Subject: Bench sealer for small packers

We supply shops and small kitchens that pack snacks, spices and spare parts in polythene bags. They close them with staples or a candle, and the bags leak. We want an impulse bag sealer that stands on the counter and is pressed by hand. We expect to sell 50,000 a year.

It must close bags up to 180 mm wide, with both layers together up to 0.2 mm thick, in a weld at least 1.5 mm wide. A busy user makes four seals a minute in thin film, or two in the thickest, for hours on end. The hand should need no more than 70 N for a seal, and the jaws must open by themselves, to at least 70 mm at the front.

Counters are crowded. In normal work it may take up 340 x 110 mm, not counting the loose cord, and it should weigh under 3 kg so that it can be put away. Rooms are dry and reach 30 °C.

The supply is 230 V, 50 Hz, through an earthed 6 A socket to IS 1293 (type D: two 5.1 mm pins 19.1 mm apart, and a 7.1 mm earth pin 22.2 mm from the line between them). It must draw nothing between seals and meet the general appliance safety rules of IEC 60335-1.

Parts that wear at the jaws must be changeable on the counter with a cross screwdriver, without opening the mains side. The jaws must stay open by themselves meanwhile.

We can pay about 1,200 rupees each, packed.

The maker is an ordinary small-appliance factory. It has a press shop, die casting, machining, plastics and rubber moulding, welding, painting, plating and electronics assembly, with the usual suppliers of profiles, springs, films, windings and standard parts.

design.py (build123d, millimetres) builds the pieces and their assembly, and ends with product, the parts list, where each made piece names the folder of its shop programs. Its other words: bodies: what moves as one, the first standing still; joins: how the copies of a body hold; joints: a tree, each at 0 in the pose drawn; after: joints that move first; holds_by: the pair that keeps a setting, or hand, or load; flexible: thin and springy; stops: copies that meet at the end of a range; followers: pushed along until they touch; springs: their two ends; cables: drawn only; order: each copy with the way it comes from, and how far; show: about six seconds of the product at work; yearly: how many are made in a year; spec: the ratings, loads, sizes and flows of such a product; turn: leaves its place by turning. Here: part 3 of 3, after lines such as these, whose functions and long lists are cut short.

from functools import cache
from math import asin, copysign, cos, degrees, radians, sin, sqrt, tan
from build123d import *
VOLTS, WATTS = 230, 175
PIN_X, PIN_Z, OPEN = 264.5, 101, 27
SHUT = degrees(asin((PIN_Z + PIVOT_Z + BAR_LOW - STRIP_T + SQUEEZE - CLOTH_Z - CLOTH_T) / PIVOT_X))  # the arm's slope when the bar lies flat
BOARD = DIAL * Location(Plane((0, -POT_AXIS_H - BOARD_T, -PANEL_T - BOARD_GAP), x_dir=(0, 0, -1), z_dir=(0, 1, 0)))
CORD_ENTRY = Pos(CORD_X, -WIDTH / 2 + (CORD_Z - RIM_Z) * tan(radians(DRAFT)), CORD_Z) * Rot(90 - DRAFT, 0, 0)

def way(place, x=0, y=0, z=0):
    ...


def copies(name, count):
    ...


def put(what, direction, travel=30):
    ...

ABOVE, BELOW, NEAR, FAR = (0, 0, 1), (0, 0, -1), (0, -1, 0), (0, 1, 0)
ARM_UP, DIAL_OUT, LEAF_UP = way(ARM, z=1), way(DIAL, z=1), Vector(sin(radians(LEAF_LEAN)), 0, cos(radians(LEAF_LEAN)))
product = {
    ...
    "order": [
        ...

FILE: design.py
        {"group": "arm", "steps": [
            put("Arm-1", ARM_UP), put("Hand pad-1", ARM_UP), put(copies("Pad screw", 2), ARM_UP), put("Pad insert-1", ARM_UP),
            put(copies("Bar spring", 2), -ARM_UP), put("@bar", -ARM_UP), put("Pivot screw-1", NEAR, 50), put("Pivot nut-1", FAR),
            put("Hinge washer-1", NEAR), put("Hinge washer-2", FAR)]},
        put("@arm", ARM_UP, 50),
        put("Hinge pin-1", NEAR, 70),

        put("Hinge clip-1", (1, 0, 0)),
        {"put": ["Return spring-1"], "path": [(0, 12, 0), (0, 11.5, -7), (-38, 0, 0), (0, 0, -70)]},  # squeezed short to pass nose and collar
        put("Transformer-1", BELOW, 80),
        put(copies("Transformer screw", 4), BELOW, 70),
        put("Strain relief-1", way(CORD_ENTRY, z=1)),
        put(["Plug-1", *copies("Plug pin", 2), "Plug earth pin-1"], ABOVE),  # its cord is threaded in through the strain relief
        put("Cord clamp-1", BELOW),
        put(copies("Cord clamp screw", 2), BELOW, 40),
        {"put": ["Receptacle-1"], "path": [(0, 7, 0), (0, 0, -45)]},
        *[put(name, BELOW, 40) for name in (*copies("Earth lug", 3), "Earth washer-1", "Earth nut-2")],
        {"group": "board", "steps": [put("Timer board-1", ABOVE), put(["Potentiometer-1", "Potentiometer shaft-1"], way(BOARD, z=1))]},
        {"group": "timer", "steps": [
            put("Timer panel-1", DIAL_OUT), put("Lamp-1", DIAL_OUT), put("@board", -DIAL_OUT, 70), put("Potentiometer nut-1", DIAL_OUT),
            put(copies("Board screw", 2), way(BOARD, z=1)), put("Knob-1", DIAL_OUT)]},
        put("@timer", DIAL_OUT, 100),
        put(copies("Panel screw", 2), DIAL_OUT),
        {"group": "cover", "steps": [
            put("Bottom cover-1", BELOW), put(copies("Foot", 4), BELOW), put("Earth screw-1", BELOW),
            *[put(name, ABOVE) for name in ("Earth nut-1", "Earth lug-4", "Earth washer-2", "Earth nut-3")]]},
        put("@cover", BELOW),
        put(copies("Cover screw", 4), BELOW),
    ],
    "show": [
        {"move": {"dial": 100}, "seconds": 1},
        {"move": {"press": SHUT - OPEN, "rock": -SHUT}, "seconds": 1.2},
        {"light": True, "seconds": 2},
        {"light": False, "seconds": 1},
        {"move": {"press": 0, "rock": 0}, "seconds": 1},
    ],

    "spec": {
        "volts": VOLTS, "watts": WATTS, "hot": {"Heating element-1": 250},  # only for the pulse, not steadily
        "loads": [{"joint": "press", "newtons": 60}],
    },
}
